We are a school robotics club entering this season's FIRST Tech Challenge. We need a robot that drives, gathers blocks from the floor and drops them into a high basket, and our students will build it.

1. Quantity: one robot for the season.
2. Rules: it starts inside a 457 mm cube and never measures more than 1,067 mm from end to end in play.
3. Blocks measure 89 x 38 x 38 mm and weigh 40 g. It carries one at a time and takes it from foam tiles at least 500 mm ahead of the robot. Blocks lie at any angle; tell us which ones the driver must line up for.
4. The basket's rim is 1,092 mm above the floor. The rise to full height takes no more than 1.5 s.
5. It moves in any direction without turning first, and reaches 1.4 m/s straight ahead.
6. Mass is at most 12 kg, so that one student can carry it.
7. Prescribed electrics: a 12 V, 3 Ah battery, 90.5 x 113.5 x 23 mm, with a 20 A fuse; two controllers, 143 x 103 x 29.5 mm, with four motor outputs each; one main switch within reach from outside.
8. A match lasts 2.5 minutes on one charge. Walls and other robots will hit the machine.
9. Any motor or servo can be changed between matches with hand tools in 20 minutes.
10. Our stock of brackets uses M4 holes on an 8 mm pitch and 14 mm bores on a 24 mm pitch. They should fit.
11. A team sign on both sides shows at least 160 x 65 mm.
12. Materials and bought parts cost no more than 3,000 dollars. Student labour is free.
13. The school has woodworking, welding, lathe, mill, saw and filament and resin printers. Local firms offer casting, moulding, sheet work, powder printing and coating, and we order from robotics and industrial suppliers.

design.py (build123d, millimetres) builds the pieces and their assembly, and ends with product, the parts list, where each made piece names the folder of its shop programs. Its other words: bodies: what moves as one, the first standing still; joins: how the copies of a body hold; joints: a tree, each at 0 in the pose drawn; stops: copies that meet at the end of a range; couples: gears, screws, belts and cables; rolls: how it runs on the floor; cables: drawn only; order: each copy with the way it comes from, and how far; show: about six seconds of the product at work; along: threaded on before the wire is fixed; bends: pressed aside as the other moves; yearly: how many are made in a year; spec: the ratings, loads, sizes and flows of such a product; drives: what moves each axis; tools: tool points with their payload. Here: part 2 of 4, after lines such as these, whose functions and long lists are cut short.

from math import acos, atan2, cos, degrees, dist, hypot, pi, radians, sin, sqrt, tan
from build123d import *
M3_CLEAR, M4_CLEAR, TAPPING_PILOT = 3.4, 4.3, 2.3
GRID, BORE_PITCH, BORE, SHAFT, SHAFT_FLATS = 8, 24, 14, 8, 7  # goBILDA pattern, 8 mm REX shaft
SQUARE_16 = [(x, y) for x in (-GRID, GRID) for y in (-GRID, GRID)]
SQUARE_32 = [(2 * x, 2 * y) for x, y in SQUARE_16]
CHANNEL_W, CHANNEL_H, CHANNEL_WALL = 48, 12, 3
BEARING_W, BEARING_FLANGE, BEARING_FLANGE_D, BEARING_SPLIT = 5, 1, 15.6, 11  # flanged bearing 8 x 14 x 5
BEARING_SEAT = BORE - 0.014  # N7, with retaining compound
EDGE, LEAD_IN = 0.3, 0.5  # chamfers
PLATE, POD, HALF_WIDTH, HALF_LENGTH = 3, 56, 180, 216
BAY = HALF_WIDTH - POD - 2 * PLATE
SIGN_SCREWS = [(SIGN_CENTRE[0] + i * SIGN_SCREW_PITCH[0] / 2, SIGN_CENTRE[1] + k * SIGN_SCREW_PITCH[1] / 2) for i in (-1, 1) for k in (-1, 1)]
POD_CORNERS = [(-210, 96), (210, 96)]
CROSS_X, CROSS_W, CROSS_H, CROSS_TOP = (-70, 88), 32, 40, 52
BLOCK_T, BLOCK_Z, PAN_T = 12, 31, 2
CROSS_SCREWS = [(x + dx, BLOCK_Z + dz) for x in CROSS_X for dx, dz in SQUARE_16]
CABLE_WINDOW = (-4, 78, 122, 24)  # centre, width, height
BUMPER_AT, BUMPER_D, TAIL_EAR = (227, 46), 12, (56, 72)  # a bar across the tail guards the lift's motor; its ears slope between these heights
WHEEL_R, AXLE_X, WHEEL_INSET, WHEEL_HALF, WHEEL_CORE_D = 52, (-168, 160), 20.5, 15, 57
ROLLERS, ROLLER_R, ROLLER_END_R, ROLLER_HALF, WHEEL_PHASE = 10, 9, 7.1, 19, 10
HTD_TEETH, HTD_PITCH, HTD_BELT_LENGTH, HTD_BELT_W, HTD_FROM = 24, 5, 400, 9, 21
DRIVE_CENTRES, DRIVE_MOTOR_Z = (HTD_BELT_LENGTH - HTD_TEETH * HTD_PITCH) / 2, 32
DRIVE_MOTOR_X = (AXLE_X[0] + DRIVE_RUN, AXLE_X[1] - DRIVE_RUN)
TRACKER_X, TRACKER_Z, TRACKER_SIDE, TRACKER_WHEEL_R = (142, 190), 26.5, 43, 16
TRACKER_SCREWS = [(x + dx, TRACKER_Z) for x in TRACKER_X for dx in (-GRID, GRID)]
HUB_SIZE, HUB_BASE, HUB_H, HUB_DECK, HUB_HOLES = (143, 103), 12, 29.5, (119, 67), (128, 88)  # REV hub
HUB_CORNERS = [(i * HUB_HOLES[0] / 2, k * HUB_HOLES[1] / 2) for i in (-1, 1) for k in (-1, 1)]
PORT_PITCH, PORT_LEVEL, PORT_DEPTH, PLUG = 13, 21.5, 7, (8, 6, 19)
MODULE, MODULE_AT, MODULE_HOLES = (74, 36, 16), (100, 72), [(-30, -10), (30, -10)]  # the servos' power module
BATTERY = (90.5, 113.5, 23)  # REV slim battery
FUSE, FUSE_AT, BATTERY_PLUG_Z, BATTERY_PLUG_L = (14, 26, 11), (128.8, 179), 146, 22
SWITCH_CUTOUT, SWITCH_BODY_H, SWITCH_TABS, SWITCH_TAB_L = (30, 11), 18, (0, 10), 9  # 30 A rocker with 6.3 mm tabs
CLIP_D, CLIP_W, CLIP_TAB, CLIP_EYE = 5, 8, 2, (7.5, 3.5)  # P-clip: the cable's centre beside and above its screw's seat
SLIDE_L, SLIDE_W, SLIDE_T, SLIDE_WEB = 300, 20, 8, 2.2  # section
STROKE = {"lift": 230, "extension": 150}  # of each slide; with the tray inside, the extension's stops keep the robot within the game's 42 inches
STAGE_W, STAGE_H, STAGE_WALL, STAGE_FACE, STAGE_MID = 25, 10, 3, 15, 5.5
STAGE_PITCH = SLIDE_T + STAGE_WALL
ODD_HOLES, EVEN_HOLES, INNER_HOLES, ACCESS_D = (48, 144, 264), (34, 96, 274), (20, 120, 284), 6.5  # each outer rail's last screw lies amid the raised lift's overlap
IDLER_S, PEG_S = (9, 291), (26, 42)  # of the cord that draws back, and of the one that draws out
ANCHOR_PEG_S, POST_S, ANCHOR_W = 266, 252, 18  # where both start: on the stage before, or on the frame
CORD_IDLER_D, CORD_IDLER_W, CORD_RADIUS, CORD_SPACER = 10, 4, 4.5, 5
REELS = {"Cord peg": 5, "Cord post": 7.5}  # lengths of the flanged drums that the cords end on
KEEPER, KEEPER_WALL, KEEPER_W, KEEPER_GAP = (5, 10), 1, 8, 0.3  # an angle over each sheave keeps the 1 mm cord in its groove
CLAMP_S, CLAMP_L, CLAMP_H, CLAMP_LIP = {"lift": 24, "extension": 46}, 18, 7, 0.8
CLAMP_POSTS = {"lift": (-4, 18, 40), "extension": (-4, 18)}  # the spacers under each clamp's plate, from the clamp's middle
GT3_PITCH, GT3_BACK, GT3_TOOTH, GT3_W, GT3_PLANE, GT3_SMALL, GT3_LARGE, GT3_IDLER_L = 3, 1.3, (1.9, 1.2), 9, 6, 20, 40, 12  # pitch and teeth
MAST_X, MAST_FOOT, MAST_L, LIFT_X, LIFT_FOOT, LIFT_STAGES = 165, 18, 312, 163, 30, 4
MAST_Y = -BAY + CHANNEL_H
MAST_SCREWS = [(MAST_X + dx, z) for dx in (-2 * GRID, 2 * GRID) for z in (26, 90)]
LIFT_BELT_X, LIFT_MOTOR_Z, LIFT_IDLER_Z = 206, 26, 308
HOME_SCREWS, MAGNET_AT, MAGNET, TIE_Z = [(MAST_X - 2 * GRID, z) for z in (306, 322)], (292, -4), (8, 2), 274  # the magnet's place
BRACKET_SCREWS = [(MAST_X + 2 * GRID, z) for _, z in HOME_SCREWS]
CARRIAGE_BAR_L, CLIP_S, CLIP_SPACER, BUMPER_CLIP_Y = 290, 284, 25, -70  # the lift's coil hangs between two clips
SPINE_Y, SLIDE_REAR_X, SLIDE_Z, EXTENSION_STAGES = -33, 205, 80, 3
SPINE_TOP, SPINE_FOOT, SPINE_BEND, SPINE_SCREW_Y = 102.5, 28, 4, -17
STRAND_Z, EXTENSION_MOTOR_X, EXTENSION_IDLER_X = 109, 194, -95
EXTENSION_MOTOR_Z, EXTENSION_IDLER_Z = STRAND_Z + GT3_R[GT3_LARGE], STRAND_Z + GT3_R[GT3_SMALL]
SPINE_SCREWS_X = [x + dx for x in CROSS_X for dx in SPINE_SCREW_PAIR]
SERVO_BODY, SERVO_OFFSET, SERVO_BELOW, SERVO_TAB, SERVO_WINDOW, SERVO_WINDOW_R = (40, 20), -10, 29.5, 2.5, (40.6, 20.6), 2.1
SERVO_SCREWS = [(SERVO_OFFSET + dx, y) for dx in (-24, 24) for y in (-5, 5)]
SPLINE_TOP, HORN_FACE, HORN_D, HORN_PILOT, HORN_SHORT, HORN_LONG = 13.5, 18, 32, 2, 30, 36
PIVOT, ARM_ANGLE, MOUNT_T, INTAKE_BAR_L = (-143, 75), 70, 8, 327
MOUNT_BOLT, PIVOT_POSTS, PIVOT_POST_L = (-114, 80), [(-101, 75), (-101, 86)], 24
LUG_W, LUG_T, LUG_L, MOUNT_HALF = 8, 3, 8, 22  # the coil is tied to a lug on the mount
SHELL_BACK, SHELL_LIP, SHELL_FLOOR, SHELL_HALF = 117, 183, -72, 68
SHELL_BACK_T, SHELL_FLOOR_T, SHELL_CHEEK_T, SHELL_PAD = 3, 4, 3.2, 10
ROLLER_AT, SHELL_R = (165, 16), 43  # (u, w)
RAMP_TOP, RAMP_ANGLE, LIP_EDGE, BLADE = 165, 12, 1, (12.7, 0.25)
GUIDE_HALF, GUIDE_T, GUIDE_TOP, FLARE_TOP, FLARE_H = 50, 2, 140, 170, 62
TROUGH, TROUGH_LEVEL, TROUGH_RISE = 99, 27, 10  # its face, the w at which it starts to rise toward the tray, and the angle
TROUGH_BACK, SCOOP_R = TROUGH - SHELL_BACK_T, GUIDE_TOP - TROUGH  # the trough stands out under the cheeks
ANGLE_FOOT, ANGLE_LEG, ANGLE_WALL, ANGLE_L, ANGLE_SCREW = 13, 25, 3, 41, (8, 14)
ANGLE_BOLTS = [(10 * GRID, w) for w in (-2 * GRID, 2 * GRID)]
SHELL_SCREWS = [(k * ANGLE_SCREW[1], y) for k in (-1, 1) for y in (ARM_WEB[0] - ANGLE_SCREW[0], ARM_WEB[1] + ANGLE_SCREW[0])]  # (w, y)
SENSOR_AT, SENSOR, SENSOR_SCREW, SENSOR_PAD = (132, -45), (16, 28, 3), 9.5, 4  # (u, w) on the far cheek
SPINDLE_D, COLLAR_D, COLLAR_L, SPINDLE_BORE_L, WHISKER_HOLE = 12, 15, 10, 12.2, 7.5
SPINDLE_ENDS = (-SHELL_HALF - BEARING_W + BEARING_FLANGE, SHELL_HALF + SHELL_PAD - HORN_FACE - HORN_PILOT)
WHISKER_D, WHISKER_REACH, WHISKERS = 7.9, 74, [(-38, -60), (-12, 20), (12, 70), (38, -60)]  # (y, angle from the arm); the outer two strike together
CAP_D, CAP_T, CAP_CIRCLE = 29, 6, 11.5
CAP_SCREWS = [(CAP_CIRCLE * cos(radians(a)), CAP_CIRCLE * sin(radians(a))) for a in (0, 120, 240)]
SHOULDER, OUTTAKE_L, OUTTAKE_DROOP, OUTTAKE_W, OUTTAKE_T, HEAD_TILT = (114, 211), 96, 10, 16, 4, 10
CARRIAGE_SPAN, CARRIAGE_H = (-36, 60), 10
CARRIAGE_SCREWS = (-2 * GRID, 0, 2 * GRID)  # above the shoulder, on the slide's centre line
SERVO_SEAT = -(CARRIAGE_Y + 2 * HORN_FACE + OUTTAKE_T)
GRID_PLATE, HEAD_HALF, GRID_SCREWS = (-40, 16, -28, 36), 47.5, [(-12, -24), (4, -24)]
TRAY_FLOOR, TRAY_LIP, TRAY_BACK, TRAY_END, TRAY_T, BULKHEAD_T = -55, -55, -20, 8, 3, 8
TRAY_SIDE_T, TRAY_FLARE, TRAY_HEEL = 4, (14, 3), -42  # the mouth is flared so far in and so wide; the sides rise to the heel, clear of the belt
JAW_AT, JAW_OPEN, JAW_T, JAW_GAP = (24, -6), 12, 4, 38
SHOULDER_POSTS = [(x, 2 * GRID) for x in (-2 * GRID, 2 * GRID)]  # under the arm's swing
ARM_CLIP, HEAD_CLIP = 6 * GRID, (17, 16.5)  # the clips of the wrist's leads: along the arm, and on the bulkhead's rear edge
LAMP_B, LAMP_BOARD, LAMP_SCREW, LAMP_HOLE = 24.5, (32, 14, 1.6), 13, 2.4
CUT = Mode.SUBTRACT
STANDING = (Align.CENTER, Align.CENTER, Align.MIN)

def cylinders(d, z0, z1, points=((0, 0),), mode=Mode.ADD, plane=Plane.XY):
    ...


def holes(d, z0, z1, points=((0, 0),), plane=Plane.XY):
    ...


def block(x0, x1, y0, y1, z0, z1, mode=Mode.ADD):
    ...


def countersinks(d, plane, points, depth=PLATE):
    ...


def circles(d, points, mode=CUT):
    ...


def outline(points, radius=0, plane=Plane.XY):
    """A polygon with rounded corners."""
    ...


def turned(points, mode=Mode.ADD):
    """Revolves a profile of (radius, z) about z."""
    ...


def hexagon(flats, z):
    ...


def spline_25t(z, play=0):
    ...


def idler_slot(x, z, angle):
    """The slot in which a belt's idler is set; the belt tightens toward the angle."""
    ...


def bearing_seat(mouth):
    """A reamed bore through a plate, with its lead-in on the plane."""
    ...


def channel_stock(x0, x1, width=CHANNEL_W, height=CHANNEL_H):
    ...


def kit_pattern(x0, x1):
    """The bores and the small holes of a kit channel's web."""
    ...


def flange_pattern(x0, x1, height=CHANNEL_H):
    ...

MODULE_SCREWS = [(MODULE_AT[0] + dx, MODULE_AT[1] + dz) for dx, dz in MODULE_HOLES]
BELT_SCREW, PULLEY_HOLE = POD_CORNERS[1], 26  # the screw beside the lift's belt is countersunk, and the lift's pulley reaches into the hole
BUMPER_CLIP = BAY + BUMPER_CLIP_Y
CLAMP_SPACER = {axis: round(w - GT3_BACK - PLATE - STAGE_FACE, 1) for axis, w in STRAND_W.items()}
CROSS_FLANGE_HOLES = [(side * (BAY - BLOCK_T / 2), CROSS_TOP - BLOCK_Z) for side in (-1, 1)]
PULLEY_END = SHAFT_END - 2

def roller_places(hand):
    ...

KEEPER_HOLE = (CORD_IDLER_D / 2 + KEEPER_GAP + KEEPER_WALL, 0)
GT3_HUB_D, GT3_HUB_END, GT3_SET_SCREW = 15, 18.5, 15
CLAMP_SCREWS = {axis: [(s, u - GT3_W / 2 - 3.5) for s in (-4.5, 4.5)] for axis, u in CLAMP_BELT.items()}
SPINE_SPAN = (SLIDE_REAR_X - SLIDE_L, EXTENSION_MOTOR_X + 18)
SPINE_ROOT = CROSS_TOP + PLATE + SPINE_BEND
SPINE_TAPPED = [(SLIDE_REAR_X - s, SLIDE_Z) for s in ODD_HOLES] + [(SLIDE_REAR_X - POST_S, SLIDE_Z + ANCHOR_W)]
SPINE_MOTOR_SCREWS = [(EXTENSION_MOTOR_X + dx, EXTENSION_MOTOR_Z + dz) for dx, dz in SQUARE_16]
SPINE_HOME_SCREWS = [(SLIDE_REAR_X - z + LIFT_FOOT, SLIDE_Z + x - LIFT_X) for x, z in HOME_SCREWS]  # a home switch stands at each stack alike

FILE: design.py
def spine_web(bottom):
    (x0, x1), (xm, zm), (xi, zi) = SPINE_SPAN, (EXTENSION_MOTOR_X, EXTENSION_MOTOR_Z), (EXTENSION_IDLER_X, EXTENSION_IDLER_Z)
    with BuildSketch() as sketch:
        Polygon((x0, bottom), (x1, bottom), (x1, zm + 16), (xm - 18, zm + 16), (xm - 18, SPINE_TOP), (xi + 8, SPINE_TOP), (xi + 8, zi + 7), (xi - 10, zi + 7), (xi - 10, SPINE_TOP), (x0, SPINE_TOP - 8), align=None)
        fillet([v for v in sketch.vertices() if v.Y > SPINE_ROOT], 4)
        circles(M4_CLEAR, SPINE_MOTOR_SCREWS)
        idler_slot(xi, zi, 180)
        circles(SHAFT + 4, [(xm, zm)])
    return sketch.sketch


def make_spine():
    x0, x1 = SPINE_SPAN
    with BuildPart() as part:
        cylinders(2 * (SPINE_BEND + PLATE), x0, x1, [(SPINE_ROOT, -SPINE_BEND)], plane=Plane.YZ)
        holes(2 * SPINE_BEND, x0, x1, [(SPINE_ROOT, -SPINE_BEND)], Plane.YZ)
        block(x0, x1, CROSS_TOP, SPINE_ROOT, -SPINE_BEND, PLATE, Mode.INTERSECT)
        block(x0, x1, CROSS_TOP, CROSS_TOP + PLATE, PLATE - SPINE_FOOT, -SPINE_BEND)
        extrude(spine_web(SPINE_ROOT), PLATE)
        holes(3, 0, PLATE, SPINE_TAPPED)
        holes(M3_CLEAR, 0, PLATE, SPINE_HOME_SCREWS)
        countersinks(M4_CLEAR, Plane.XY.offset(PLATE), SPINE_MOTOR_SCREWS)
        holes(M4_CLEAR + 0.2, -CROSS_TOP - PLATE, -CROSS_TOP, [(x, SPINE_Y - SPINE_SCREW_Y) for x in SPINE_SCREWS_X], Plane.XZ)
    return part.part


# ---- Servos


def make_servo():
    with BuildPart() as part:
        with BuildSketch(Plane.XY.offset(-SERVO_BELOW)):
            with Locations((SERVO_OFFSET, 0)):
                RectangleRounded(*SERVO_BODY, 2)
        extrude(amount=SERVO_BELOW + 8)
        with BuildSketch(Plane.XY.offset(-SERVO_TAB)):
            with Locations((SERVO_OFFSET, 0)):
                RectangleRounded(54, 18, 2)
            circles(3.6, SERVO_SCREWS)
        extrude(amount=SERVO_TAB)
        cylinders(13, 8, 9.5)
        holes(6.08, 2, 9.5)
    return part.part


def make_servo_output():
    with BuildPart() as part:
        cylinders(6, 2.04, 9.6)
        extrude(spline_25t(9.6), SPLINE_TOP - 9.6)
        holes(3, 3.5, SPLINE_TOP)
    return part.part


def servo_horn(end):
    r = (SHAFT - 0.01) / 2  # g6, a sliding fit in its bearing
    with BuildPart() as part:
        turned([(0, 10.5), (6, 10.5), (6, 12), (HORN_D / 2, 12), (HORN_D / 2, HORN_FACE), (BORE / 2 - 0.1, HORN_FACE), (BORE / 2 - 0.1, HORN_FACE + HORN_PILOT), (r, HORN_FACE + HORN_PILOT), (r, end - EDGE), (r - EDGE, end), (0, end)])
        block(SHAFT_FLATS / 2, SHAFT, -SHAFT, SHAFT, HORN_FACE + HORN_PILOT + 1, HORN_SHORT - 2, CUT)
        extrude(spline_25t(10.5, 0.01), SPLINE_TOP - 10.5, mode=CUT)
        holes(3.2, SPLINE_TOP, end)
        holes(4, 12, HORN_FACE, SQUARE_16)
    return part.part


def make_short_servo_hub():
    return servo_horn(HORN_SHORT)


def make_long_servo_hub():
    return servo_horn(HORN_LONG)


def servo_seat(plane, depth, pilot=TAPPING_PILOT):
    """The window and the four screw holes of a standard servo whose tabs lie on the plane."""
    with BuildSketch(plane) as sketch:
        with Locations((SERVO_OFFSET, 0)):
            RectangleRounded(*SERVO_WINDOW, SERVO_WINDOW_R)
        circles(pilot, SERVO_SCREWS, Mode.ADD)
    extrude(sketch.sketch, depth, dir=plane.z_dir, mode=CUT)


# ---- Intake


def make_servo_mount():
    (x, z), shelf, step = PIVOT, SLIDE_Z + STAGE_FACE - STAGE_WALL, SLIDE_REAR_X - INTAKE_BAR_L - 0.5
    bottom, top = z - MOUNT_HALF, z + MOUNT_HALF
    with BuildPart() as part:
        with BuildSketch() as sketch:
            Polygon((x - 46, bottom), (step, bottom), (step + 13, z - 9), (x + 70, z - 9), (x + 70, shelf), (step, shelf), (step, top), (x - 46, top), align=None)
            fillet(sketch.vertices().group_by(Axis.X)[0], 19)
            fillet(sketch.vertices().group_by(Axis.X)[-1], 4)
            circles(M4_CLEAR, [MOUNT_BOLT, (SLIDE_REAR_X - INNER_HOLES[-1], SLIDE_Z)] + PIVOT_POSTS)
        extrude(amount=MOUNT_T)
        block(x - LUG_W / 2, x + LUG_W / 2, top - LUG_T, top, MOUNT_T, MOUNT_T + LUG_L)
        block(x - LUG_W / 2 - 1, x + LUG_W / 2 + 1, top - LUG_T, top, MOUNT_T + LUG_L - 2, MOUNT_T + LUG_L)
        servo_seat(Plane((x, z, 0)), MOUNT_T)
    return part.part


def make_pivot_cheek():
    (x, z), (xp, low), (_, high) = PIVOT, *PIVOT_POSTS
    with BuildPart() as part:
        extrude(outline([(x - 12, z - 12), (x + 10, z - 12), (xp + 7, low - 7), (xp + 7, high + 7), (xp - 7, high + 7), (x - 12, z + 11)], 6), PLATE)
        bearing_seat(Plane((x, z, 0), z_dir=(0, 0, -1)))
        holes(M4_CLEAR, 0, PLATE, PIVOT_POSTS)
    return part.part


ARM_SPAN = (-BORE_PITCH, TROUGH_BACK - 1)


def make_intake_arm():
    bores, small = kit_pattern(*ARM_SPAN)
    with BuildPart() as part:
        channel_stock(*ARM_SPAN)
        holes(BORE, 0, CHANNEL_WALL, bores)
        holes(M4_CLEAR, 0, CHANNEL_WALL, small)
        holes(M4_CLEAR, -CHANNEL_W, CHANNEL_W, flange_pattern(*ARM_SPAN), Plane.XZ)
    return part.part


ANGLE_M4 = [(TROUGH_BACK - u, w) for u, w in ANGLE_BOLTS]
ANGLE_M3 = [(ANGLE_SCREW[0], k * ANGLE_SCREW[1]) for k in (-1, 1)]


def make_shell_angle():
    with BuildPart() as part:
        extrude(outline([(0, 0), (ANGLE_FOOT, 0), (ANGLE_FOOT, ANGLE_WALL), (ANGLE_WALL, ANGLE_WALL), (ANGLE_WALL, ANGLE_LEG), (0, ANGLE_LEG)]), ANGLE_L / 2, both=True)
        holes(M4_CLEAR, 0, ANGLE_WALL, ANGLE_M4, Plane.YZ)
        holes(3, -ANGLE_WALL, 0, ANGLE_M3, Plane.XZ)
    return part.part


SENSOR_SCREWS = [(0, dw) for dw in (-SENSOR_SCREW, SENSOR_SCREW)]
ROLLER_SERVO = Plane((*ROLLER_AT, SHELL_HALF + SHELL_PAD), (1, 0, 0), (0, 0, -1))
SENSOR_SEAT = Plane((*SENSOR_AT, SHELL_HALF + SENSOR_PAD))
SHELL_INSIDE, SHELL_BED, SHELL_REAR = SHELL_HALF - SHELL_CHEEK_T, SHELL_FLOOR + SHELL_FLOOR_T, ROLLER_AT[1] + SHELL_R


def trough(wall):
    """The block's way from the floor round the scoop to the tray, grown by a wall."""
    r, w = SCOOP_R + wall, SHELL_BED + SCOOP_R
    face = GUIDE_TOP - r
    with BuildSketch() as sketch:
        with BuildLine():
            Polyline((face, w), (face, TROUGH_LEVEL), (face + (SHELL_REAR - TROUGH_LEVEL) * tan(radians(TROUGH_RISE)), SHELL_REAR), (GUIDE_TOP, SHELL_REAR), (GUIDE_TOP, w - r))
            RadiusArc((GUIDE_TOP, w - r), (face, w), r)
        make_face()
    return sketch.sketch


def make_intake_shell():
    (u, w), (su, sw), inside, lip = ROLLER_AT, SENSOR_AT, SHELL_INSIDE, (SHELL_LIP, SHELL_FLOOR)
    touch = atan2(lip[1] - w, lip[0] - u) + acos(SHELL_R / dist(lip, ROLLER_AT))
    brow = (u + SHELL_R * cos(touch), w + SHELL_R * sin(touch))
    back, toe, guide = SHELL_BACK + SHELL_BACK_T, RAMP_TOP + (SHELL_FLOOR_T - LIP_EDGE) / tan(radians(RAMP_ANGLE)), GUIDE_HALF + GUIDE_T
    with BuildPart() as part:
        with BuildSketch():
            with BuildLine():
                Polyline((u, SHELL_REAR), (SHELL_BACK, SHELL_REAR), (SHELL_BACK, SHELL_FLOOR), lip, brow)
                RadiusArc(brow, (u, SHELL_REAR), -SHELL_R)
            make_face()
        extrude(amount=SHELL_HALF, both=True)
        hollow = [(back, SHELL_BED), (RAMP_TOP, SHELL_BED), (toe, SHELL_FLOOR + LIP_EDGE), (toe, SHELL_FLOOR), (u + SHELL_R, SHELL_FLOOR), (u + SHELL_R, SHELL_REAR), (back, SHELL_REAR)]
        extrude(outline(hollow), inside, both=True, mode=CUT)
        block(SHELL_BACK, GUIDE_TOP, SHELL_FLOOR, SHELL_REAR, -guide, guide)
        extrude(trough(SHELL_BACK_T), guide, both=True)
        extrude(trough(0), GUIDE_HALF, both=True, mode=CUT)
        for k in (-1, 1):
            flare = [(GUIDE_TOP, k * GUIDE_HALF), (FLARE_TOP, k * inside), (FLARE_TOP - 2 * GUIDE_T, k * inside), (GUIDE_TOP, k * guide)]
            extrude(outline(flare, plane=Plane.XZ.offset(-SHELL_BED - FLARE_H)), FLARE_H + SHELL_FLOOR_T)
        # The pads of the roller servo and the sensor
        block(SHELL_BACK, u + 21, w - 18, w + 18, SHELL_HALF, SHELL_HALF + SHELL_PAD)
        block(su - SENSOR[0] / 2, su + SENSOR[0] / 2, sw - SENSOR[1] / 2, sw + SENSOR[1] / 2, SHELL_HALF, SHELL_HALF + SENSOR_PAD)
        holes(HORN_D + 1.5, inside, inside + 2, [ROLLER_AT])
        servo_seat(ROLLER_SERVO, SHELL_PAD + SHELL_CHEEK_T)
        holes(GRID, GUIDE_HALF, SHELL_HALF + SENSOR_PAD, [SENSOR_AT])
        holes(TAPPING_PILOT, -SENSOR_PAD - SHELL_CHEEK_T, 0, SENSOR_SCREWS, SENSOR_SEAT)
        holes(COLLAR_D + 1.2, -SHELL_HALF, -inside, [ROLLER_AT])
        holes(M3_CLEAR, -SHELL_HALF, -inside, [(u + du, w + dw) for du, dw in CAP_SCREWS])
        countersinks(M3_CLEAR, Plane.YZ.offset(TROUGH), SHELL_SCREWS, SHELL_BACK_T)
    return part.part


def make_lip_blade():
    """It lies on the ramp, from whose top x is measured, and runs out to the floor; it gives way to a finger or a tile, and its corners are cut round."""
    tip, half = SHELL_FLOOR_T / sin(radians(RAMP_ANGLE)), SHELL_INSIDE - 0.3
    with BuildPart() as part:
        block(tip - BLADE[0], tip, 0, BLADE[1], -half, half)
        fillet(part.edges().filter_by(Axis.Y).group_by(Axis.X)[-1], 2)
    return part.part


JOURNAL_D = SHAFT - 0.01  # g6: the cap with its bearing slides on and off
SPINDLE_SET_SCREW, SPINDLE_BORE, SPINDLE_SHOULDER_D = SPINDLE_ENDS[1] - COLLAR_L / 2, SHAFT + 0.05, 10


def make_spindle():
    (z0, z1), r, collar, journal = SPINDLE_ENDS, SPINDLE_D / 2, COLLAR_D / 2, JOURNAL_D / 2
    with BuildPart() as part:
        turned([(0, z0), (journal - LEAD_IN, z0), (journal, z0 + LEAD_IN), (journal, z0 + BEARING_W), (SPINDLE_SHOULDER_D / 2, z0 + BEARING_W), (SPINDLE_SHOULDER_D / 2, z0 + BEARING_W + 1), (r, z0 + BEARING_W + 2), (r, z1 - COLLAR_L - 1.5), (collar, z1 - COLLAR_L), (collar, z1 - LEAD_IN), (collar - LEAD_IN, z1), (0, z1)])
        holes(SPINDLE_BORE, z1 - SPINDLE_BORE_L, z1)
        holes(4, 0, collar, [(0, SPINDLE_SET_SCREW)], Plane.YZ)
        for y, angle in WHISKERS:
            holes(WHISKER_HOLE, -r, r, [(0, y)], Plane.YZ.rotated((0, 0, angle)))
    return part.part


CAP_SEAT, CAP_EYE = BEARING_W - BEARING_FLANGE + 0.5, 6


def make_bearing_cap():
    with BuildPart() as part:
        turned([(BEARING_SEAT / 2, EDGE), (BEARING_SEAT / 2 + EDGE, 0), (CAP_D / 2, 0), (CAP_D / 2, CAP_T - LEAD_IN), (CAP_D / 2 - LEAD_IN, CAP_T), (CAP_EYE / 2, CAP_T), (CAP_EYE / 2, CAP_SEAT), (BEARING_SEAT / 2, CAP_SEAT)])
        holes(M3_CLEAR, 0, CAP_T, CAP_SCREWS)
    return part.part


def whisker(path):
    with BuildPart() as part:
        with BuildSketch(Plane.YZ.offset(WHISKER_REACH)):
            Circle(WHISKER_D / 2)
            Circle(WHISKER_D / 2 - 1.6, mode=CUT)
        sweep(path=path)
    return part.part


def make_whisker():
    return whisker(Line((WHISKER_REACH, 0), (-WHISKER_REACH, 0)))


def make_bent_whisker():
    """The same tube where it lies bent in the shell's trough."""
    straight, bend = 14, 27
    with BuildLine() as path:
        Line((WHISKER_REACH, 0), (-straight, 0))
        JernArc((-straight, 0), (-1, 0), (WHISKER_REACH - straight) / radians(bend), bend)
    return whisker(path.wire())


def make_colour_sensor():
    with BuildPart() as part:
        with BuildSketch():
            RectangleRounded(*SENSOR[:2], 4)
            circles(M3_CLEAR, SENSOR_SCREWS)
        extrude(amount=SENSOR[2])
        block(-7, 7, -6, 6, SENSOR[2], 10)
        holes(6, 0, 1)
    return part.part


# ---- Outtake

CARRIAGE_FIXING = [(LIFT_X - SHOULDER[0], dz) for dz in CARRIAGE_SCREWS]
CARRIAGE_HOLES = [(x, y) for x in range(-4 * GRID, 5 * GRID, GRID) for y in (-2 * GRID, 2 * GRID)] + [(-3 * GRID, y) for y in (-GRID, 0, GRID)]


def make_carriage():
    with BuildPart() as part:
        channel_stock(*CARRIAGE_SPAN, height=CARRIAGE_H)
        servo_seat(Plane(x_dir=(-1, 0, 0), origin=(0, 0, 0)), CHANNEL_WALL, 3)
        holes(M3_CLEAR, 0, CHANNEL_WALL, CARRIAGE_FIXING)
        holes(M4_CLEAR, 0, CHANNEL_WALL, CARRIAGE_HOLES)
        holes(M4_CLEAR, -CHANNEL_W, CHANNEL_W, flange_pattern(*CARRIAGE_SPAN, CARRIAGE_H), Plane.XZ)
    return part.part


def make_shoulder_cheek():
    # It carries the outer bearing of the shoulder's hub
    x, y = SHOULDER_POSTS[1]
    with BuildPart() as part:
        extrude(outline([(-9, -12), (9, -12), (x + 7, y - 4), (x + 7, y + 7), (-x - 7, y + 7), (-x - 7, y - 4)], 6), PLATE)
        bearing_seat(Plane.XY.offset(PLATE))
        holes(M4_CLEAR, 0, PLATE, SHOULDER_POSTS)
    return part.part


def make_outtake_arm():
    ends = [(0, 0), (OUTTAKE_L, 0)]
    with BuildPart() as part:
        with BuildSketch() as sketch:
            Rectangle(OUTTAKE_L, OUTTAKE_W, align=(Align.MIN, Align.CENTER))
            circles(HORN_D + 3, ends, Mode.ADD)
            fillet([v for v in sketch.vertices() if abs(abs(v.Y) - OUTTAKE_W / 2) < 0.01], 8)
            circles(BORE, ends)
            circles(M4_CLEAR, [(x + dx, dy) for x, _ in ends for dx, dy in SQUARE_16])
            circles(4, [(x, 0) for x in range(3 * GRID, OUTTAKE_L - 2 * GRID, GRID)])
        extrude(amount=OUTTAKE_T)
    return part.part


def make_grid_plate():
    a0, a1, b0, b1 = GRID_PLATE
    with BuildPart() as part:
        extrude(outline([(a0, b0), (a1, b0), (a1, b1), (a0, b1)], 3), PLATE)
        holes(4, 0, PLATE, [(a, b) for a in range(a0 + 4, a1, GRID) for b in range(b0 + 4, b1, GRID) if hypot(a, b) > 11])
        bearing_seat(Plane.XY.offset(PLATE))
    return part.part


WRIST_SERVO = Plane((0, 0, SERVO_SEAT), (0, 1, 0), (0, 0, 1))
JAW_SERVO = Plane((*JAW_AT, -SERVO_SEAT), (0, 1, 0), (0, 0, -1))
LAMP_SCREWS = [(a, LAMP_B) for a in (-LAMP_SCREW, LAMP_SCREW)]


def make_tray():
    under, outside, sill, ledge = TRAY_FLOOR - TRAY_T, HEAD_HALF + TRAY_SIDE_T, GRID_SCREWS[0][1] + 4, GRID_PLATE[2] - 0.2
    bulkhead, jaw_a, back, (flare_l, flare_w) = SERVO_SEAT + BULKHEAD_T, JAW_AT[0], TRAY_BACK + TRAY_T, TRAY_FLARE
    heel = [(back, under), (TRAY_END, TRAY_HEEL)]
    with BuildPart() as part:
        side = [(TRAY_LIP, under), *heel, (TRAY_END, ledge), (TRAY_LIP + 8, ledge), (TRAY_LIP, ledge - 8)]
        extrude(outline(side, plane=Plane.XY.offset(HEAD_HALF)), TRAY_SIDE_T)
        extrude(outline([(TRAY_LIP, HEAD_HALF), (TRAY_LIP + flare_l, HEAD_HALF), (TRAY_LIP, HEAD_HALF + flare_w)], plane=Plane.XZ), -under, mode=CUT)
        extrude(outline([(TRAY_BACK, under), *heel, (TRAY_END, sill), (TRAY_BACK, sill)], plane=Plane.XY.offset(HEAD_HALF - 10)), 10)
        holes(TAPPING_PILOT, HEAD_HALF - 10, HEAD_HALF, GRID_SCREWS)
        mirror(about=Plane.XY)
        extrude(outline([(TRAY_LIP, under), (back, under), (back, TRAY_FLOOR), (TRAY_LIP + 6, TRAY_FLOOR), (TRAY_LIP, under + 1.2)]), outside, both=True)
        block(TRAY_BACK, back, under, sill, -HEAD_HALF, HEAD_HALF)
        # Bulkheads of the wrist and jaw servos
        block(back, HEAD_CLIP[0], under, LAMP_B + 7.5, SERVO_SEAT, bulkhead)
        block(TRAY_END - 4, jaw_a + 15, under, JAW_AT[1] + 19, -bulkhead, -SERVO_SEAT)
        block(back, jaw_a + 15, under, TRAY_FLOOR, -bulkhead, bulkhead)
        block(TRAY_BACK, TRAY_END, under, sill, -bulkhead, -SERVO_SEAT)
        servo_seat(WRIST_SERVO, BULKHEAD_T)
        servo_seat(JAW_SERVO, BULKHEAD_T)
        holes(1.7, SERVO_SEAT, bulkhead, LAMP_SCREWS)
        holes(TAPPING_PILOT, HEAD_CLIP[0] - 8, HEAD_CLIP[0], [(HEAD_CLIP[1], SERVO_SEAT + BULKHEAD_T / 2)], Plane.YZ)
        holes(6.5, -outside, -SERVO_SEAT, [(a, b) for b, a in SERVO_SCREWS[:2]])  # the driver's way to the wrist servo
    return part.part


def make_jaw():
    heel, tip, pad = 46, 74, TRAY_FLOOR + JAW_GAP - JAW_AT[1]
    with BuildPart() as part:
        with BuildSketch():
            Circle(HORN_D / 2)
            Polygon((0, pad), (tip, pad), (tip, pad + 4), (40, pad + 13), (0, 12), align=None)
            circles(BORE + 0.1, [(0, 0)])
            circles(M4_CLEAR, SQUARE_16)
        extrude(amount=JAW_T)
        extrude(outline([(heel, pad), (tip, pad), (tip, pad + 4), (heel, pad + 6)]), -50)
    return part.part


def make_lamp_board():
    with BuildPart() as part:
        with BuildSketch():
            Rectangle(*LAMP_BOARD[:2])
            circles(LAMP_HOLE, [(-LAMP_SCREW, 0), (LAMP_SCREW, 0)])
        extrude(amount=LAMP_BOARD[2])
    return part.part


# ---- Bought electrics and fasteners


def port(side, k):
    """A hub's socket, at its mouth, z pointing out. k counts from the middle of that side."""
    out = {"top": (0, 1), "bottom": (0, -1), "front": (-1, 0), "rear": (1, 0)}[side]
    along = (abs(out[1]), abs(out[0]))
    at = [out[i] * HUB_DECK[i] / 2 + along[i] * k * PORT_PITCH for i in (0, 1)]
    return Plane((*at, PORT_LEVEL), (*along, 0), (*out, 0)).location


def plug_body(width=PLUG[0]):
    """A keyed housing, z = 0 at the socket's mouth."""
    with BuildPart() as part:
        block(-width / 2, width / 2, -PLUG[1] / 2, PLUG[1] / 2, -PORT_DEPTH, PLUG[2] - PORT_DEPTH)
        block(-1, 1, PLUG[1] / 2, PLUG[1] / 2 + 1, -PORT_DEPTH, PLUG[2] - PORT_DEPTH)
    return part.part


def make_plug():
    return plug_body()


def make_hub():
    ports = [port(side, k - 3.5) for side in ("top", "bottom") for k in range(8)] + [port(side, k - 2) for side in ("front", "rear") for k in range(5)]
    socket = plug_body(PLUG[0] - 0.04)
    with BuildPart() as part:
        with BuildSketch():
            RectangleRounded(*HUB_SIZE, 7)
            circles(M3_CLEAR, HUB_CORNERS)
        extrude(amount=HUB_BASE)
        with BuildSketch(Plane.XY.offset(HUB_BASE)):
            RectangleRounded(*HUB_DECK, 2)
        extrude(amount=HUB_H - HUB_BASE)
        chamfer(part.edges().group_by(Axis.Z)[-1], 1.5)
        with Locations(*ports):
            add(socket, mode=CUT)
    return part.part


def module_port(k):
    return Plane((k * PORT_PITCH, MODULE[1] / 2, MODULE[2] / 2), (1, 0, 0), (0, 1, 0)).location


def make_servo_module():
    socket = plug_body(PLUG[0] - 0.04)
    with BuildPart() as part:
        with BuildSketch():
            RectangleRounded(*MODULE[:2], 3)
        extrude(amount=MODULE[2])
        chamfer(part.edges().group_by(Axis.Z)[-1], 1)
        holes(3, 0, 7, MODULE_HOLES)
        with Locations(*(module_port(k - 1.5) for k in range(4))):
            add(socket, mode=CUT)
    return part.part


def make_battery():
    with BuildPart() as part:
        Box(*BATTERY, align=(Align.CENTER, Align.MIN, Align.MIN))
        fillet(part.edges().filter_by(Axis.Y), 6)
    return part.part


def make_switch():
    x, y = (side / 2 for side in SWITCH_CUTOUT)
    with BuildPart() as part:
        block(0.1 - x, x - 0.1, 0.1 - y, y - 0.1, -SWITCH_BODY_H, 0)
        block(-x - 1.5, x + 1.5, -y - 1.5, y + 1.5, 0, 2)
        extrude(outline([(3 - x, 2), (x - 3, 2), (x - 3, 6), (3 - x, 3)], plane=Plane.XZ), y - 1, both=True)
        for tab in SWITCH_TABS:
            block(tab - 0.4, tab + 0.4, -3.15, 3.15, -SWITCH_BODY_H - SWITCH_TAB_L, -SWITCH_BODY_H)
    return part.part


def make_fuse_holder():
    with BuildPart() as part:
        Box(*FUSE)
        fillet(part.edges().filter_by(Axis.Y), 3)
    return part.part


JUNCTION = (20, 13, 9)


def make_junction():
    with BuildPart() as part:
        Box(*JUNCTION, align=STANDING)
        chamfer(part.edges().group_by(Axis.Z)[-1], 0.8)
        holes(3, 0, 7)
    return part.part


def make_home_switch():
    (x, low), (_, high) = HOME_SCREWS
    with BuildPart() as part:
        extrude(outline([(x - 4.5, low - 5), (x + 16, low - 5), (x + 16, high + 5), (x - 4.5, high + 5)], 3), 7)
        holes(3, 0, 7, HOME_SCREWS)
    return part.part


def make_magnet():
    with BuildPart() as part:
        cylinders(MAGNET[0], 0, MAGNET[1])
    return part.part


def make_cable_tie():
    half, back = CHANNEL_W / 2, GRID - CHANNEL_H
    with BuildPart() as part:
        block(-half - 1, half + 1, back - 1, 0.5, -1.25, 1.25)
        block(-half, half, back, -0.5, -1.25, 1.25, CUT)
        block(half, half + 4, back - 3.5, back + 0.5, -2.2, 2.2)
        block(half, half + 33, back - 2, back - 1, -1.25, 1.25)
    return part.part


def make_cable_clip():
    with BuildPart() as part:
        with BuildSketch(Plane.YZ):
            with Locations((-CLIP_W / 2, 0)):
                Rectangle(CLIP_W / 2 + CLIP_EYE[0], CLIP_TAB, align=Align.MIN)
            circles(2 * CLIP_EYE[1], [CLIP_EYE], Mode.ADD)
            circles(CLIP_D, [CLIP_EYE])
        extrude(amount=CLIP_W / 2, both=True)
        holes(M3_CLEAR, 0, CLIP_TAB)
    return part.part


WRAP_D, WRAP_PITCH, COIL_WIRE, COIL_R = 12, 12, 6, 18.5
LIFT_COIL_AT, LIFT_COIL_Z, LIFT_COIL_R = (209, -78), (59, 295), 12  # close-wound of the cable that the clips take, behind the mast


def make_cable_wrap(turns):
    bore = COIL_WIRE / 2 + 0.3
    with BuildPart() as part:
        with BuildSketch(Plane.XZ):
            with Locations(((WRAP_D / 2 + bore) / 2, WRAP_PITCH / 2)):
                SlotOverall(WRAP_PITCH - 1.5, WRAP_D / 2 - bore, rotation=90)
        sweep(path=Helix(WRAP_PITCH, turns * WRAP_PITCH, WRAP_D / 2, (0, 0, WRAP_PITCH / 2)), is_frenet=True)
    return part.part


def make_edge_trim():
    width, height = CABLE_WINDOW[2:]
    with BuildPart() as part:
        for z0, z1, lip in ((-1, 0, 3), (0, PLATE, 0), (PLATE, PLATE + 1, 3)):
            with BuildSketch(Plane.XY.offset(z0)):
                SlotOverall(width + 2 * lip, height + 2 * lip)
                SlotOverall(width - 2, height - 2, mode=CUT)
            extrude(amount=z1 - z0)
    return part.part


RELIEF_TIES = {  # the section of the web that a coil is tied to, the bundle's centre and radius, and the tail that is left on
    "Top tie": ((PLATE, 7), (PLATE / 2, 10.2), 3.1, 0),
    "Side tie": ((PLATE, 7.5), (-7, -4.35), 6.7, 0),
    "Intake tie": ((LUG_W, LUG_T), (LUG_W / 2, LUG_T + 3.1), 3.1, 42),
}
TOP_TIE_AT, SIDE_TIE_AT = (112, 209), (5, 149.1)  # the foot of each web on the left plate


def relief_tie(name):
    web, (x, y), r, tail = RELIEF_TIES[name]
    with BuildPart() as part:
        with BuildSketch() as sketch:
            Rectangle(*web, align=Align.MIN)
            circles(2 * r, [(x, y)], Mode.ADD)
            make_hull()
            bundle = sketch.face()
            offset(amount=1)
            add(bundle, mode=CUT)
        extrude(amount=1.25, both=True)
        block(x - r - 4, x - r - 0.1, y - 2, y + 2, -2.2, 2.2)
        if tail:
            with Locations(Pos(x - r - 2, y) * Rot(0, 0, 147)):
                Box(tail, 1, 2.5, align=(Align.MIN, Align.CENTER, Align.CENTER))
    return part.part


def make_top_tie():
    return relief_tie("Top tie")


def make_side_tie():
    return relief_tie("Side tie")


def make_intake_tie():
    return relief_tie("Intake tie")


LINK_PLUG = (14, 6, 5)


def make_link_plug():
    with BuildPart() as part:
        Box(*LINK_PLUG)
        chamfer(part.edges().filter_by(Axis.X), 0.8)
    return part.part


XT30 = [(-5, -2.6), (5, -2.6), (5, 1), (3.5, 2.6), (-3.5, 2.6), (-5, 1)]


def make_battery_plug():
    # Plug and socket are drawn mated, as one
    with BuildPart() as part:
        extrude(outline(XT30), -BATTERY_PLUG_L)
    return part.part


def make_spare_plug():
    with BuildPart() as part:
        extrude(outline(XT30), -14)
        holes(2, -14, -9, [(-2.5, 0), (2.5, 0)])
    return part.part


def shank(d, length):
    turned([(0, 0), (d / 2, 0), (d / 2, 0.12 * d - length), (0.38 * d, -length), (0, -length)])


def make_screw(d, length):
    """ISO 7380 button head."""
    r, height, key = 0.95 * d, 0.55 * d, {3: 2, 4: 2.5}[d]
    with BuildPart() as part:
        with BuildSketch(Plane.XZ):
            with BuildLine():
                Polyline((0.39 * d, height), (0, height), (0, 0), (r, 0), (r, 0.15 * height))
                RadiusArc((r, 0.15 * height), (0.39 * d, height), -1.1 * d)
            make_face()
        revolve(axis=Axis.Z)
        shank(d, length)
        extrude(hexagon(key, height), -0.6 * height, mode=CUT)
    return part.part


def make_countersunk_screw(d, length):
    """ISO 10642."""
    with BuildPart() as part:
        turned([(0, 0), (1.12 * d, 0), (d / 2, -0.62 * d), (0, -0.62 * d)])
        shank(d, length)
        extrude(hexagon({3: 2, 4: 2.5}[d], 0), -0.37 * d, mode=CUT)
    return part.part


def make_tapping_screw(d, length):
    r, height = 0.95 * d, 0.83 * d
    with BuildPart() as part:
        turned([(0, -length), (0.1 * d, -length), (d / 2, 0.8 * d - length), (d / 2, 0), (r, 0), (r, 0.55 * height), (0.65 * r, height), (0, height)])
        block(-d / 2, d / 2, -0.3, 0.3, height / 2, height, CUT)
        block(-0.3, 0.3, -d / 2, d / 2, height / 2, height, CUT)
    return part.part


def make_set_screw(d, length):
    with BuildPart() as part:
        shank(d, length)
        extrude(hexagon(d / 2, 0), -1.5, mode=CUT)
    return part.part


def make_lock_nut(d):
    """ISO 10511."""
    flats, height = {3: (5.5, 4), 4: (7, 5)}[d]
    with BuildPart() as part:
        extrude(hexagon(flats, 0), 0.8 * d)
        turned([(0, 0.8 * d), (0.47 * flats, 0.8 * d), (0.4 * flats, height), (0, height)])
        holes(d, 0, height)
    return part.part


def make_insert():
    with BuildPart() as part:
        cylinders(5, -5, 0)
        holes(4, -5, 0)
    return part.part


# ---- Assembly: where each copy stands, what it moves with, and the step that puts it there
# Screws in tapped metal take medium thread locker; those that pass through plastic, which it crazes, have a nylon patch instead

PLACES, BODIES, JOINS, JOINTS, COUPLES, DRIVES, STOPS, TYRES, BENDS = {}, {"frame": []}, [], [], [], [], [], [], []
X, Y, Z = Vector(1, 0, 0), Vector(0, 1, 0), Vector(0, 0, 1)
WORLD = Location()
INTAKE_CLEAR = {"extension": 40}  # the controller moves these first, so that intake and tray keep apart; it holds the extension there while the lift is up or the tray is out, to keep within the 42 inches
TRAY_CLEAR = {**INTAKE_CLEAR, "lift": 60}
SERVO_RATING = (0.8, 2.5, 270)  # at 6 V: N m for long and at stall, degrees a second


def frame(origin, z_dir, x_dir=None):
    return Plane(origin, x_dir or (Y if abs(Vector(z_dir).X) > 0.9 else X), z_dir).location


def upright(y):
    """For flat pieces drawn in (x, z): their thickness runs from y toward the left."""
    return frame((0, y, 0), -Y)


def point(at, *p):
    return [round(v, 3) for v in (at * Pos(*p)).position]


def way(at, v):
    return [round(c, 6) for c in (at * Pos(v)).position - at.position]


def place(piece, at, body="frame"):
    PLACES.setdefault(piece, []).append(at)
    BODIES.setdefault(body, []).append(name := f"{piece}-{len(PLACES[piece])}")
    return name


def put(copies, at=WORLD, side=Z, travel=40):
    return {"put": [copies] if isinstance(copies, str) else copies, "from": way(at, side), "travel": travel}


def group(name, steps, at=WORLD, side=Z, travel=40):
    return [{"group": name, "steps": steps}, put("@" + name, at, side, travel)]


def fit(piece, at, points, out, body="frame", travel=45):
    """Copies of a screw, nut or spacer at points of a frame, their z along out, as one step."""
    return put([place(piece, at * frame(p, out), body) for p in points], at, out, travel)


def level(points, z):
    return [(x, y, z) for x, y in points]


def hinge(name, on, at, axis=Z, **more):
    JOINTS.append({"name": name, "type": "hinge", "on": on, "moves": name, "at": point(at, 0, 0, 0), "axis": way(at, axis), **more})


def drive(joint, by, rated, peak, speed):
    DRIVES.append({"joint": joint, "by": by, "rated": round(rated, 2), "peak": round(peak, 2), "speed": round(speed), "brake": False})


def bearing(at, outer_body, inner_body, seat=None):
    rings = [place("Bearing outer ring", at, outer_body), place("Bearing inner ring", at, inner_body)]
    if seat:
        JOINS.append([rings[0], seat, "press"])
    return rings


def motor(kind, at, body, roll=0, screw="Screw M4x10"):
    """A gearmotor whose face lies on a plate of the frame; z runs along its shaft."""
    unit = [place(kind, at * Rot(0, 0, roll)), place(kind + " shaft", at, body)]
    hinge(body, "frame", at)
    return unit, [put(unit, at, -Z, 30), fit(screw, at, level(SQUARE_16, PLATE), Z, travel=30)]

def servo(at, case_body, output_body, turn, hub="Short servo hub", kind="Servo", screw="Tapping screw 2.9x9.5", travel=16):
    """A servo on its seat, with the splined hub turned so many degrees."""
    horn = at * Rot(0, 0, turn)
    unit = [place(kind, at, case_body), place(kind + " output", horn, output_body)]
    end, length = {"Short servo hub": (HORN_SHORT, 25), "Long servo hub": (HORN_LONG, 30)}[hub]
    steps = [put(unit, at, -Z, travel), fit(screw, at, level(SERVO_SCREWS, -SERVO_TAB), -Z, case_body, 12)]
    steps += [put(place(hub, horn, output_body), at, Z, 6), fit(f"Screw M3x{length}", at, [(0, 0, end)], Z, output_body, length + 2)]
    return unit, horn, steps


def clip(at, body, screw, travel=20):
    """A P-clip on its seat, screwed down; x runs along its cable."""
    return [put(place("Cable clip", at, body), at, Z, travel), fit(screw, at, [(0, 0, CLIP_TAB)], Z, body, travel + 15)]


MODULE_SEAT = frame((MODULE_AT[0], -BAY, MODULE_AT[1]), Y, -X)
SIDES = {"left": -1, "right": 1}
MOTOR_FRAMES = {(side, end): frame((x, sign * BAY, DRIVE_MOTOR_Z), sign * Y, -sign * X) for side, sign in SIDES.items() for end, x in zip(("front", "rear"), DRIVE_MOTOR_X)}
MOTOR_ROLL = {("left", "front"): 0, ("left", "rear"): 180, ("right", "front"): 180, ("right", "rear"): 0}
DRIVE_MOTORS = {}


def side_wall(side):
    """An inner plate with its motors, axles, standoffs and tracking pods."""
    sign = SIDES[side]
    out, outer_face = sign * Y, sign * (HALF_WIDTH - PLATE)
    steps = [put(place(f"{side.title()} inner plate", upright(sign * (BAY + PLATE / 2) + PLATE / 2)))]
    for end in ("front", "rear"):
        DRIVE_MOTORS[side, end], more = motor("Drive motor", MOTOR_FRAMES[side, end], f"{end} {side} motor", MOTOR_ROLL[side, end])
        steps += more
    axles, posts = [(x, WHEEL_R) for x in AXLE_X], SIGN_SCREWS + POD_CORNERS
    steps += [put([place(piece, frame((x, outer_face, z), -out)) for x, z in points], side=out) for piece, points in (("Axle", axles), ("Pod standoff", posts))]
    steps.append(fit("Screw M4x10", WORLD, [(x, sign * BAY, z) for x, z in axles + posts if (side, (x, z)) != ("left", BELT_SCREW)], -out))
    if side == "left":
        steps.append(fit("Countersunk screw M4x10", upright(-BAY), level([BELT_SCREW], 0), -Z))
        steps += [put(place("Servo power module", MODULE_SEAT), side=Y), fit("Screw M3x8", upright(-BAY), level(MODULE_SCREWS, PLATE), Z)]
        steps.append({"put": [place("Edge trim", upright(-BAY) * Pos(*CABLE_WINDOW[:2]))], "in_place": "threaded"})  # a strip, pushed on along the edge
    else:
        for x, turn, name in zip(TRACKER_X, (90, 0), ("cross tracker", "forward tracker")):
            at = Pos(x, BAY - TRACKER_SIDE / 2, 0) * Rot(0, 0, turn)
            wheel = at * frame((0, 0, TRACKER_WHEEL_R), Y)
            steps.append(put([place("Tracking pod", at), place("Tracking wheel", wheel, name)], side=-Y))
            hinge(name, "frame", wheel)
        steps.append(fit("Screw M4x10", WORLD, [(x, BAY + PLATE, z) for x, z in TRACKER_SCREWS], Y))
    return steps


def cross_member(x):
    steps = [put(place("Cross channel", frame((x, 0, CROSS_TOP), -Z, Y)))]
    steps.append(put([place("End block", Pos(x, 0, BLOCK_Z) * upright(y)) for y in (BAY, BLOCK_T - BAY)], side=-Z, travel=45))
    return steps + [fit("Screw M4x8", WORLD, [(x + k * CROSS_W / 2, y, BLOCK_Z) for y, _ in CROSS_FLANGE_HOLES], k * X) for k in (-1, 1)]


def chassis():
    steps = side_wall("left")
    for x, name in zip(CROSS_X, ("front cross member", "rear cross member")):
        steps += group(name, cross_member(x), side=Y)
    steps.append(fit("Screw M4x10", WORLD, [(x, -BAY - PLATE, z) for x, z in CROSS_SCREWS], -Y))
    steps += group("right wall", side_wall("right"), side=Y, travel=130)
    return steps + [fit("Screw M4x10", WORLD, [(x, BAY + PLATE, z) for x, z in CROSS_SCREWS], Y)]


def wheel(side, end, x):
    sign, body, rotor = SIDES[side], f"{end} {side} wheel", f"{end} {side} motor"
    mid = sign * (HALF_WIDTH - PLATE - WHEEL_INSET)
    at = frame((x, mid, WHEEL_R), -sign * Y, X) * Rot(0, 0, WHEEL_PHASE)
    hand = 1 if (side == "left") == (end == "rear") else -1
    hub, rim = place("Wheel core", at, body), place("Right-hand wheel" if hand > 0 else "Left-hand wheel", at, body)
    rollers = [place("Roller", at * p, body) for p in roller_places(hand)]
    steps = [put([hub, rim] + rollers)]
    # Both bearings slide in, and the axle's collar and spacer keep them there
    steps += [put(bearing(at * frame((0, 0, k * WHEEL_HALF), k * Z), body, "frame"), at, k * Z) for k in (-1, 1)]
    pulley, inserts = place("Wheel pulley", at, body), fit("Insert M4x5", at, level(SQUARE_32, WHEEL_HALF), -Z, body)
    JOINS.extend([insert, pulley, "press"] for insert in inserts["put"])  # knurled, and melted in
    steps += group(body + " pulley", [put(pulley), inserts], at) + [fit("Screw M4x35", at, level(SQUARE_32, -WHEEL_HALF), -Z, body)]
    steps = group(body, steps, at, -Z, 70)
    steps.append(put(place("Axle spacer", at * Pos(0, 0, -WHEEL_INSET)), at, -Z))
    motor_x = DRIVE_MOTOR_X[AXLE_X.index(x)]
    small_at = frame((motor_x, mid, DRIVE_MOTOR_Z), -sign * Y, -sign * X)
    small = place("Motor pulley", small_at, rotor)
    steps += [put(small, small_at, -Z), fit("Screw M4x10", small_at, [(0, 0, PULLEY_END)], -Z, rotor)]
    strand = place("Drive belt", frame(point(at, 0, 0, HTD_FROM + 0.5), -sign * Y, (motor_x - x, 0, DRIVE_MOTOR_Z - WHEEL_R)))
    hinge(body, "frame", Pos(x, mid, WHEEL_R), Y)
    COUPLES.append({"follows": rotor, "drive": body, "between": [small, pulley], "belt": strand})
    drive(body, DRIVE_MOTORS[side, end], 0.7, 2.4, 312 * 6)
    TYRES.append([body] + rollers)
    return steps + [{"put": [strand], "in_place": "wound"}]  # looped on as the two pulleys slide home


LIFT = frame((LIFT_X, MAST_Y, LIFT_FOOT), Y, Z)
EXTENSION = frame((SLIDE_REAR_X, SPINE_Y, SLIDE_Z), Y, -X)
LIFT_MOTOR = frame((LIFT_BELT_X, MAST_Y + PLATE, LIFT_MOTOR_Z), -Y)
EXTENSION_MOTOR = frame((EXTENSION_MOTOR_X, SPINE_Y, EXTENSION_MOTOR_Z), -Y)
BELT_DRIVES = {}


def belt_drive(axis, at, idler_at, teeth, stall, rpm):
    """Motor, pulley and idler on their plates; stall and rpm are the gearmotor's."""
    name = axis.title()
    unit, steps = motor(name + " motor", at, axis + " motor", 180, "Countersunk screw M4x10")
    face = at * Pos(0, 0, PLATE)
    pulley = place(name + " pulley", face, axis + " motor")
    steps += [put(pulley, at), fit("Set screw M4x4", face, [(SHAFT_FLATS / 2 + 4, 0, GT3_SET_SCREW)], X, axis + " motor", 10)]
    idler = [place("Belt idler", idler_at, axis + " idler"), place("Belt idler sleeve", idler_at)]
    hinge(axis + " idler", "frame", idler_at)
    idler_steps = [put(idler, idler_at), fit("Screw M4x20", idler_at, [(0, 0, GT3_IDLER_L)], Z), fit("Lock nut M4", idler_at, [(0, 0, -PLATE)], -Z, travel=10)]
    run = idler_at.position - face.position
    strand = place(name + " belt", frame(point(face, 0, 0, GT3_PLANE - GT3_W / 2), -Y, (run.X, 0, run.Z)))
    COUPLES.append({"follows": axis + " idler", "drive": axis + " motor", "between": [idler[0], pulley], "belt": strand})
    radius = teeth * GT3_PITCH / (2 * pi)
    drive(axis, unit, 300 * stall / radius, 1000 * stall / radius, rpm * teeth * GT3_PITCH / 60)
    BELT_DRIVES[axis] = (pulley, strand, radius)
    return steps, idler_steps, {"put": [strand], "in_place": "wound"}  # looped on, and tightened by the idler


def stage_body(axis, k):
    return "frame" if k == 0 else axis if k == 1 else f"{axis} {k}"


def stage_t(k):
    return k * STAGE_PITCH - STAGE_WALL


def cord_seat(k):
    """Neighbouring stages run their cords at two heights: w of stage k's sheaves, and of the pegs that take its cords."""
    return STAGE_FACE + (k + 1) % 2 * CORD_SPACER


def rigging(axis, at, k, count):
    """Stage k's two sheaves under their keepers, and its pegs for its neighbours' cords."""
    body, mid, steps = stage_body(axis, k), stage_t(k) + STAGE_MID, []
    sheaves, pegs = IDLER_S * (k < count), PEG_S * (k > 1) + (ANCHOR_PEG_S,) * (k < count - 1)
    bridged = k % 2 == 0 and ANCHOR_PEG_S in pegs  # the lift's second stage, whose raised outer sheave carries the tray
    if raised := pegs if k % 2 else sheaves:
        steps.append(fit("Cord spacer", at, [(s, STAGE_FACE, mid) for s in raised], Y, body))
    if pegs:
        steps.append(fit("Cord peg", at, [(s, cord_seat(k + 1), mid) for s in pegs], Y, body))
    if bridged:
        steps.append(fit("Bridge spacer", at, [(ANCHOR_PEG_S, cord_seat(k + 1) + REELS["Cord peg"], mid)], Y, body))
    for s, sign, end in zip(sheaves, (-1, 1), ("inner", "outer")):
        idler, name = at * frame((s, cord_seat(k), mid), Y), f"{axis} {k} {end} sheave"
        steps.append(put([place("Cord idler ring", idler, body), place("Cord idler", idler, name)], at, Y))
        hinge(name, body, idler)
        keeper = at * frame((s + sign * KEEPER_HOLE[0], cord_seat(k) + CORD_IDLER_W + KEEPER_WALL, mid), -sign * Z, -Y)
        steps.append(put(place("Cord bridge" if bridged and end == "outer" else "Cord keeper", keeper, body), at, Y))
    for holes_s, seat in ((sheaves + pegs[2:] * bridged, cord_seat(k)), (pegs[:2] if bridged else pegs, cord_seat(k + 1))):
        if holes_s:
            steps.append(fit("Screw M3x14" if seat > STAGE_FACE else "Screw M3x8", at, [(s, seat + REELS["Cord peg"], mid) for s in holes_s], Y, body))
    return steps


def clamp_seat(axis, at):
    """The top of the clamp's plate."""
    return at * frame((CLAMP_S[axis], STAGE_FACE + CLAMP_SPACER[axis] + PLATE, stage_t(1)), Y)


def clamp_steps(axis, at):
    """The plate on its spacers, which comes with its stage; and the jaw, which is then slid over the belt and screwed down."""
    name, seat, posts = axis.title() + " clamp", clamp_seat(axis, at), [(s, -STAGE_MID) for s in CLAMP_POSTS[axis]]
    steps = [fit(name + " spacer", seat, level(posts, -PLATE - CLAMP_SPACER[axis]), Z, axis), put(place(name + " plate", seat * Pos(0, 0, -PLATE), axis), seat)]
    steps.append(fit({"lift": "Screw M3x20", "extension": "Screw M3x16"}[axis], seat, level(posts, 0), Z, axis))
    jaw = place(name, seat, axis)
    closing = [{"put": [jaw], "path": [way(seat, 4 * Z), way(at, 35 * Z)]}, fit("Screw M3x10", seat, level(CLAMP_SCREWS[axis], CLAMP_H), Z, axis, 15)]
    pulley, strand, radius = BELT_DRIVES[axis]
    COUPLES.append({"follows": axis + " motor", "drive": axis, "ratio": round(-degrees(1 / radius), 3), "between": [pulley, jaw], "belt": strand})
    return steps, closing


def stack(axis, at, count, last, extra):
    """The slides of one axis, each screwed to its stage bar first."""
    steps = []
    for k in range(1, count + 1):
        below, body, t = stage_body(axis, k - 1), stage_body(axis, k), stage_t(k)
        slide = [place(axis.title() + " slide outer", at * Pos(0, 0, t - SLIDE_T), below), place(axis.title() + " slide inner", at * Pos(0, 0, t - SLIDE_T), body)]
        bar = place(last if k == count else "Odd stage" if k % 2 else "Even stage", at * frame((0, STAGE_FACE, t), X, Z), body)
        built = [put(slide), put(bar, at), fit("Screw M3x6", at, [(s, 0, t - SLIDE_WEB) for s in INNER_HOLES], -Z, body, 15)] + rigging(axis, at, k, count)
        plate, closing = clamp_steps(axis, at) if k == 1 else ([], [])
        if k == 1:
            built += plate + [put(magnet := place("Magnet", at * Pos(*MAGNET_AT, t + 0.5), body), at)]
            JOINS.append([magnet, bar, "glue"])
        else:
            COUPLES.append({"follows": body, "drive": below, "ratio": 1, "cable": True})
        JOINTS.append({"name": body, "type": "slide", "on": below, "moves": body, "at": point(at, SLIDE_L / 2, 0, t), "axis": way(at, X), "range": [0, STROKE[axis]], **({"after": INTAKE_CLEAR} if body == "lift" else {})})
        STOPS.extend({"joint": body, "at": end, "between": slide} for end in (0, STROKE[axis]))
        steps += group(body + " stage", built + (extra(body) if k == count else []), at, Z, 30)
        steps += [fit("Screw M3x6", at, [(s, 0, t - SLIDE_T + SLIDE_WEB) for s in (ODD_HOLES if k % 2 else EVEN_HOLES)], Z, below, 20)] + closing
    return steps


def cord_anchor(at):
    return [fit("Cord post", at, [(POST_S, ANCHOR_W, 0)], Z), fit("Screw M3x12", at, [(POST_S, ANCHOR_W, REELS["Cord post"])], Z)]


def home_switch(at):
    """Behind the mast or the spine, where the first stage's magnet stands when the slides are closed."""
    seat = at * LIFT.inverse() * upright(MAST_Y - CHANNEL_WALL)
    return [put(place("Home switch", seat), seat), fit("Screw M3x8", seat, level(HOME_SCREWS, -CHANNEL_WALL), -Z)]


TOP_CLIP = LIFT * frame((CLIP_S, STAGE_FACE + CLIP_SPACER, stage_t(LIFT_STAGES) + STAGE_MID), Y)
BUMPER = frame((BUMPER_AT[0], -BAY, BUMPER_AT[1]), Y, Z)
FOOT_CLIP = BUMPER * frame((BUMPER_D / 2, 0, BUMPER_CLIP), X, Z)


def coil_post(body):
    return [fit("Clip spacer", TOP_CLIP, [(0, 0, -CLIP_SPACER)], Z, body)] + clip(TOP_CLIP, body, "Screw M3x30")


def bumper():
    steps = group("bumper", [put(place("Bumper", BUMPER))] + clip(FOOT_CLIP, "frame", "Screw M3x10"), side=X)
    return steps + [fit("Screw M4x12", WORLD, [(BUMPER_AT[0], sign * (BAY + PLATE), BUMPER_AT[1])], sign * Y) for sign in SIDES.values()]


def lift():
    plate = upright(MAST_Y + PLATE)
    motor_steps, idler_steps, belt_step = belt_drive("lift", LIFT_MOTOR, frame((LIFT_BELT_X, MAST_Y, LIFT_IDLER_Z), -Y), GT3_SMALL, 1.83, 435)
    steps = [fit("Mast spacer", upright(-BAY), level(MAST_SCREWS, 0), -Z)]
    mast, tie = place("Mast", frame((MAST_X, MAST_Y, MAST_FOOT), -Y, Z)), place("Cable tie", Pos(MAST_X, MAST_Y - GRID, TIE_Z))
    JOINS.append([tie, mast, "tie"])
    steps += [put(mast, side=Y), {"put": [tie], "in_place": "tied"}] + home_switch(LIFT)
    steps += group("lift motor", [put(place("Lift motor plate", plate))] + motor_steps, side=Y, travel=30)
    steps += [fit("Screw M4x20", plate, level(MAST_SCREWS[:2], PLATE), -Z, travel=25), fit("Screw M4x25", plate, level(MAST_SCREWS[2:], 0), -Z, travel=30)]
    steps += [fit("Lock nut M4", upright(-BAY) * Pos(0, 0, PLATE), level(MAST_SCREWS, 0), Z, travel=15)]
    steps += group("lift idler", [put(place("Idler bracket", plate))] + idler_steps, side=Y, travel=30)
    steps += [fit("Screw M4x12", plate, level(BRACKET_SCREWS, 0), -Z), fit("Lock nut M4", plate, level(BRACKET_SCREWS, PLATE + CHANNEL_WALL), Z)]
    steps += cord_anchor(LIFT) + [belt_step]
    return steps + stack("lift", LIFT, LIFT_STAGES, "Carriage stage", coil_post)


MOUNT = upright(MOUNT_T)
ARM = frame((PIVOT[0], 0, PIVOT[1]), Y, (cos(radians(ARM_ANGLE)), 0, sin(radians(ARM_ANGLE))))
INTAKE_JUNCTION = ARM * frame((5 * GRID, GRID, HORN_FACE), -Z)
PITCH_SERVO = frame((PIVOT[0], 0, PIVOT[1]), Y)


def servo_mount(body):
    bar = MOUNT_T + STAGE_WALL
    steps = [put(place("Servo mount", MOUNT, body), side=Y), fit("Screw M4x16", MOUNT, level([MOUNT_BOLT], 0), -Z, body), fit("Lock nut M4", MOUNT, level([MOUNT_BOLT], bar), Z, body)]
    return steps + [fit("Pivot standoff", MOUNT, level(PIVOT_POSTS, 0), -Z, body), fit("Screw M4x20", MOUNT, level(PIVOT_POSTS, bar), Z, body)]
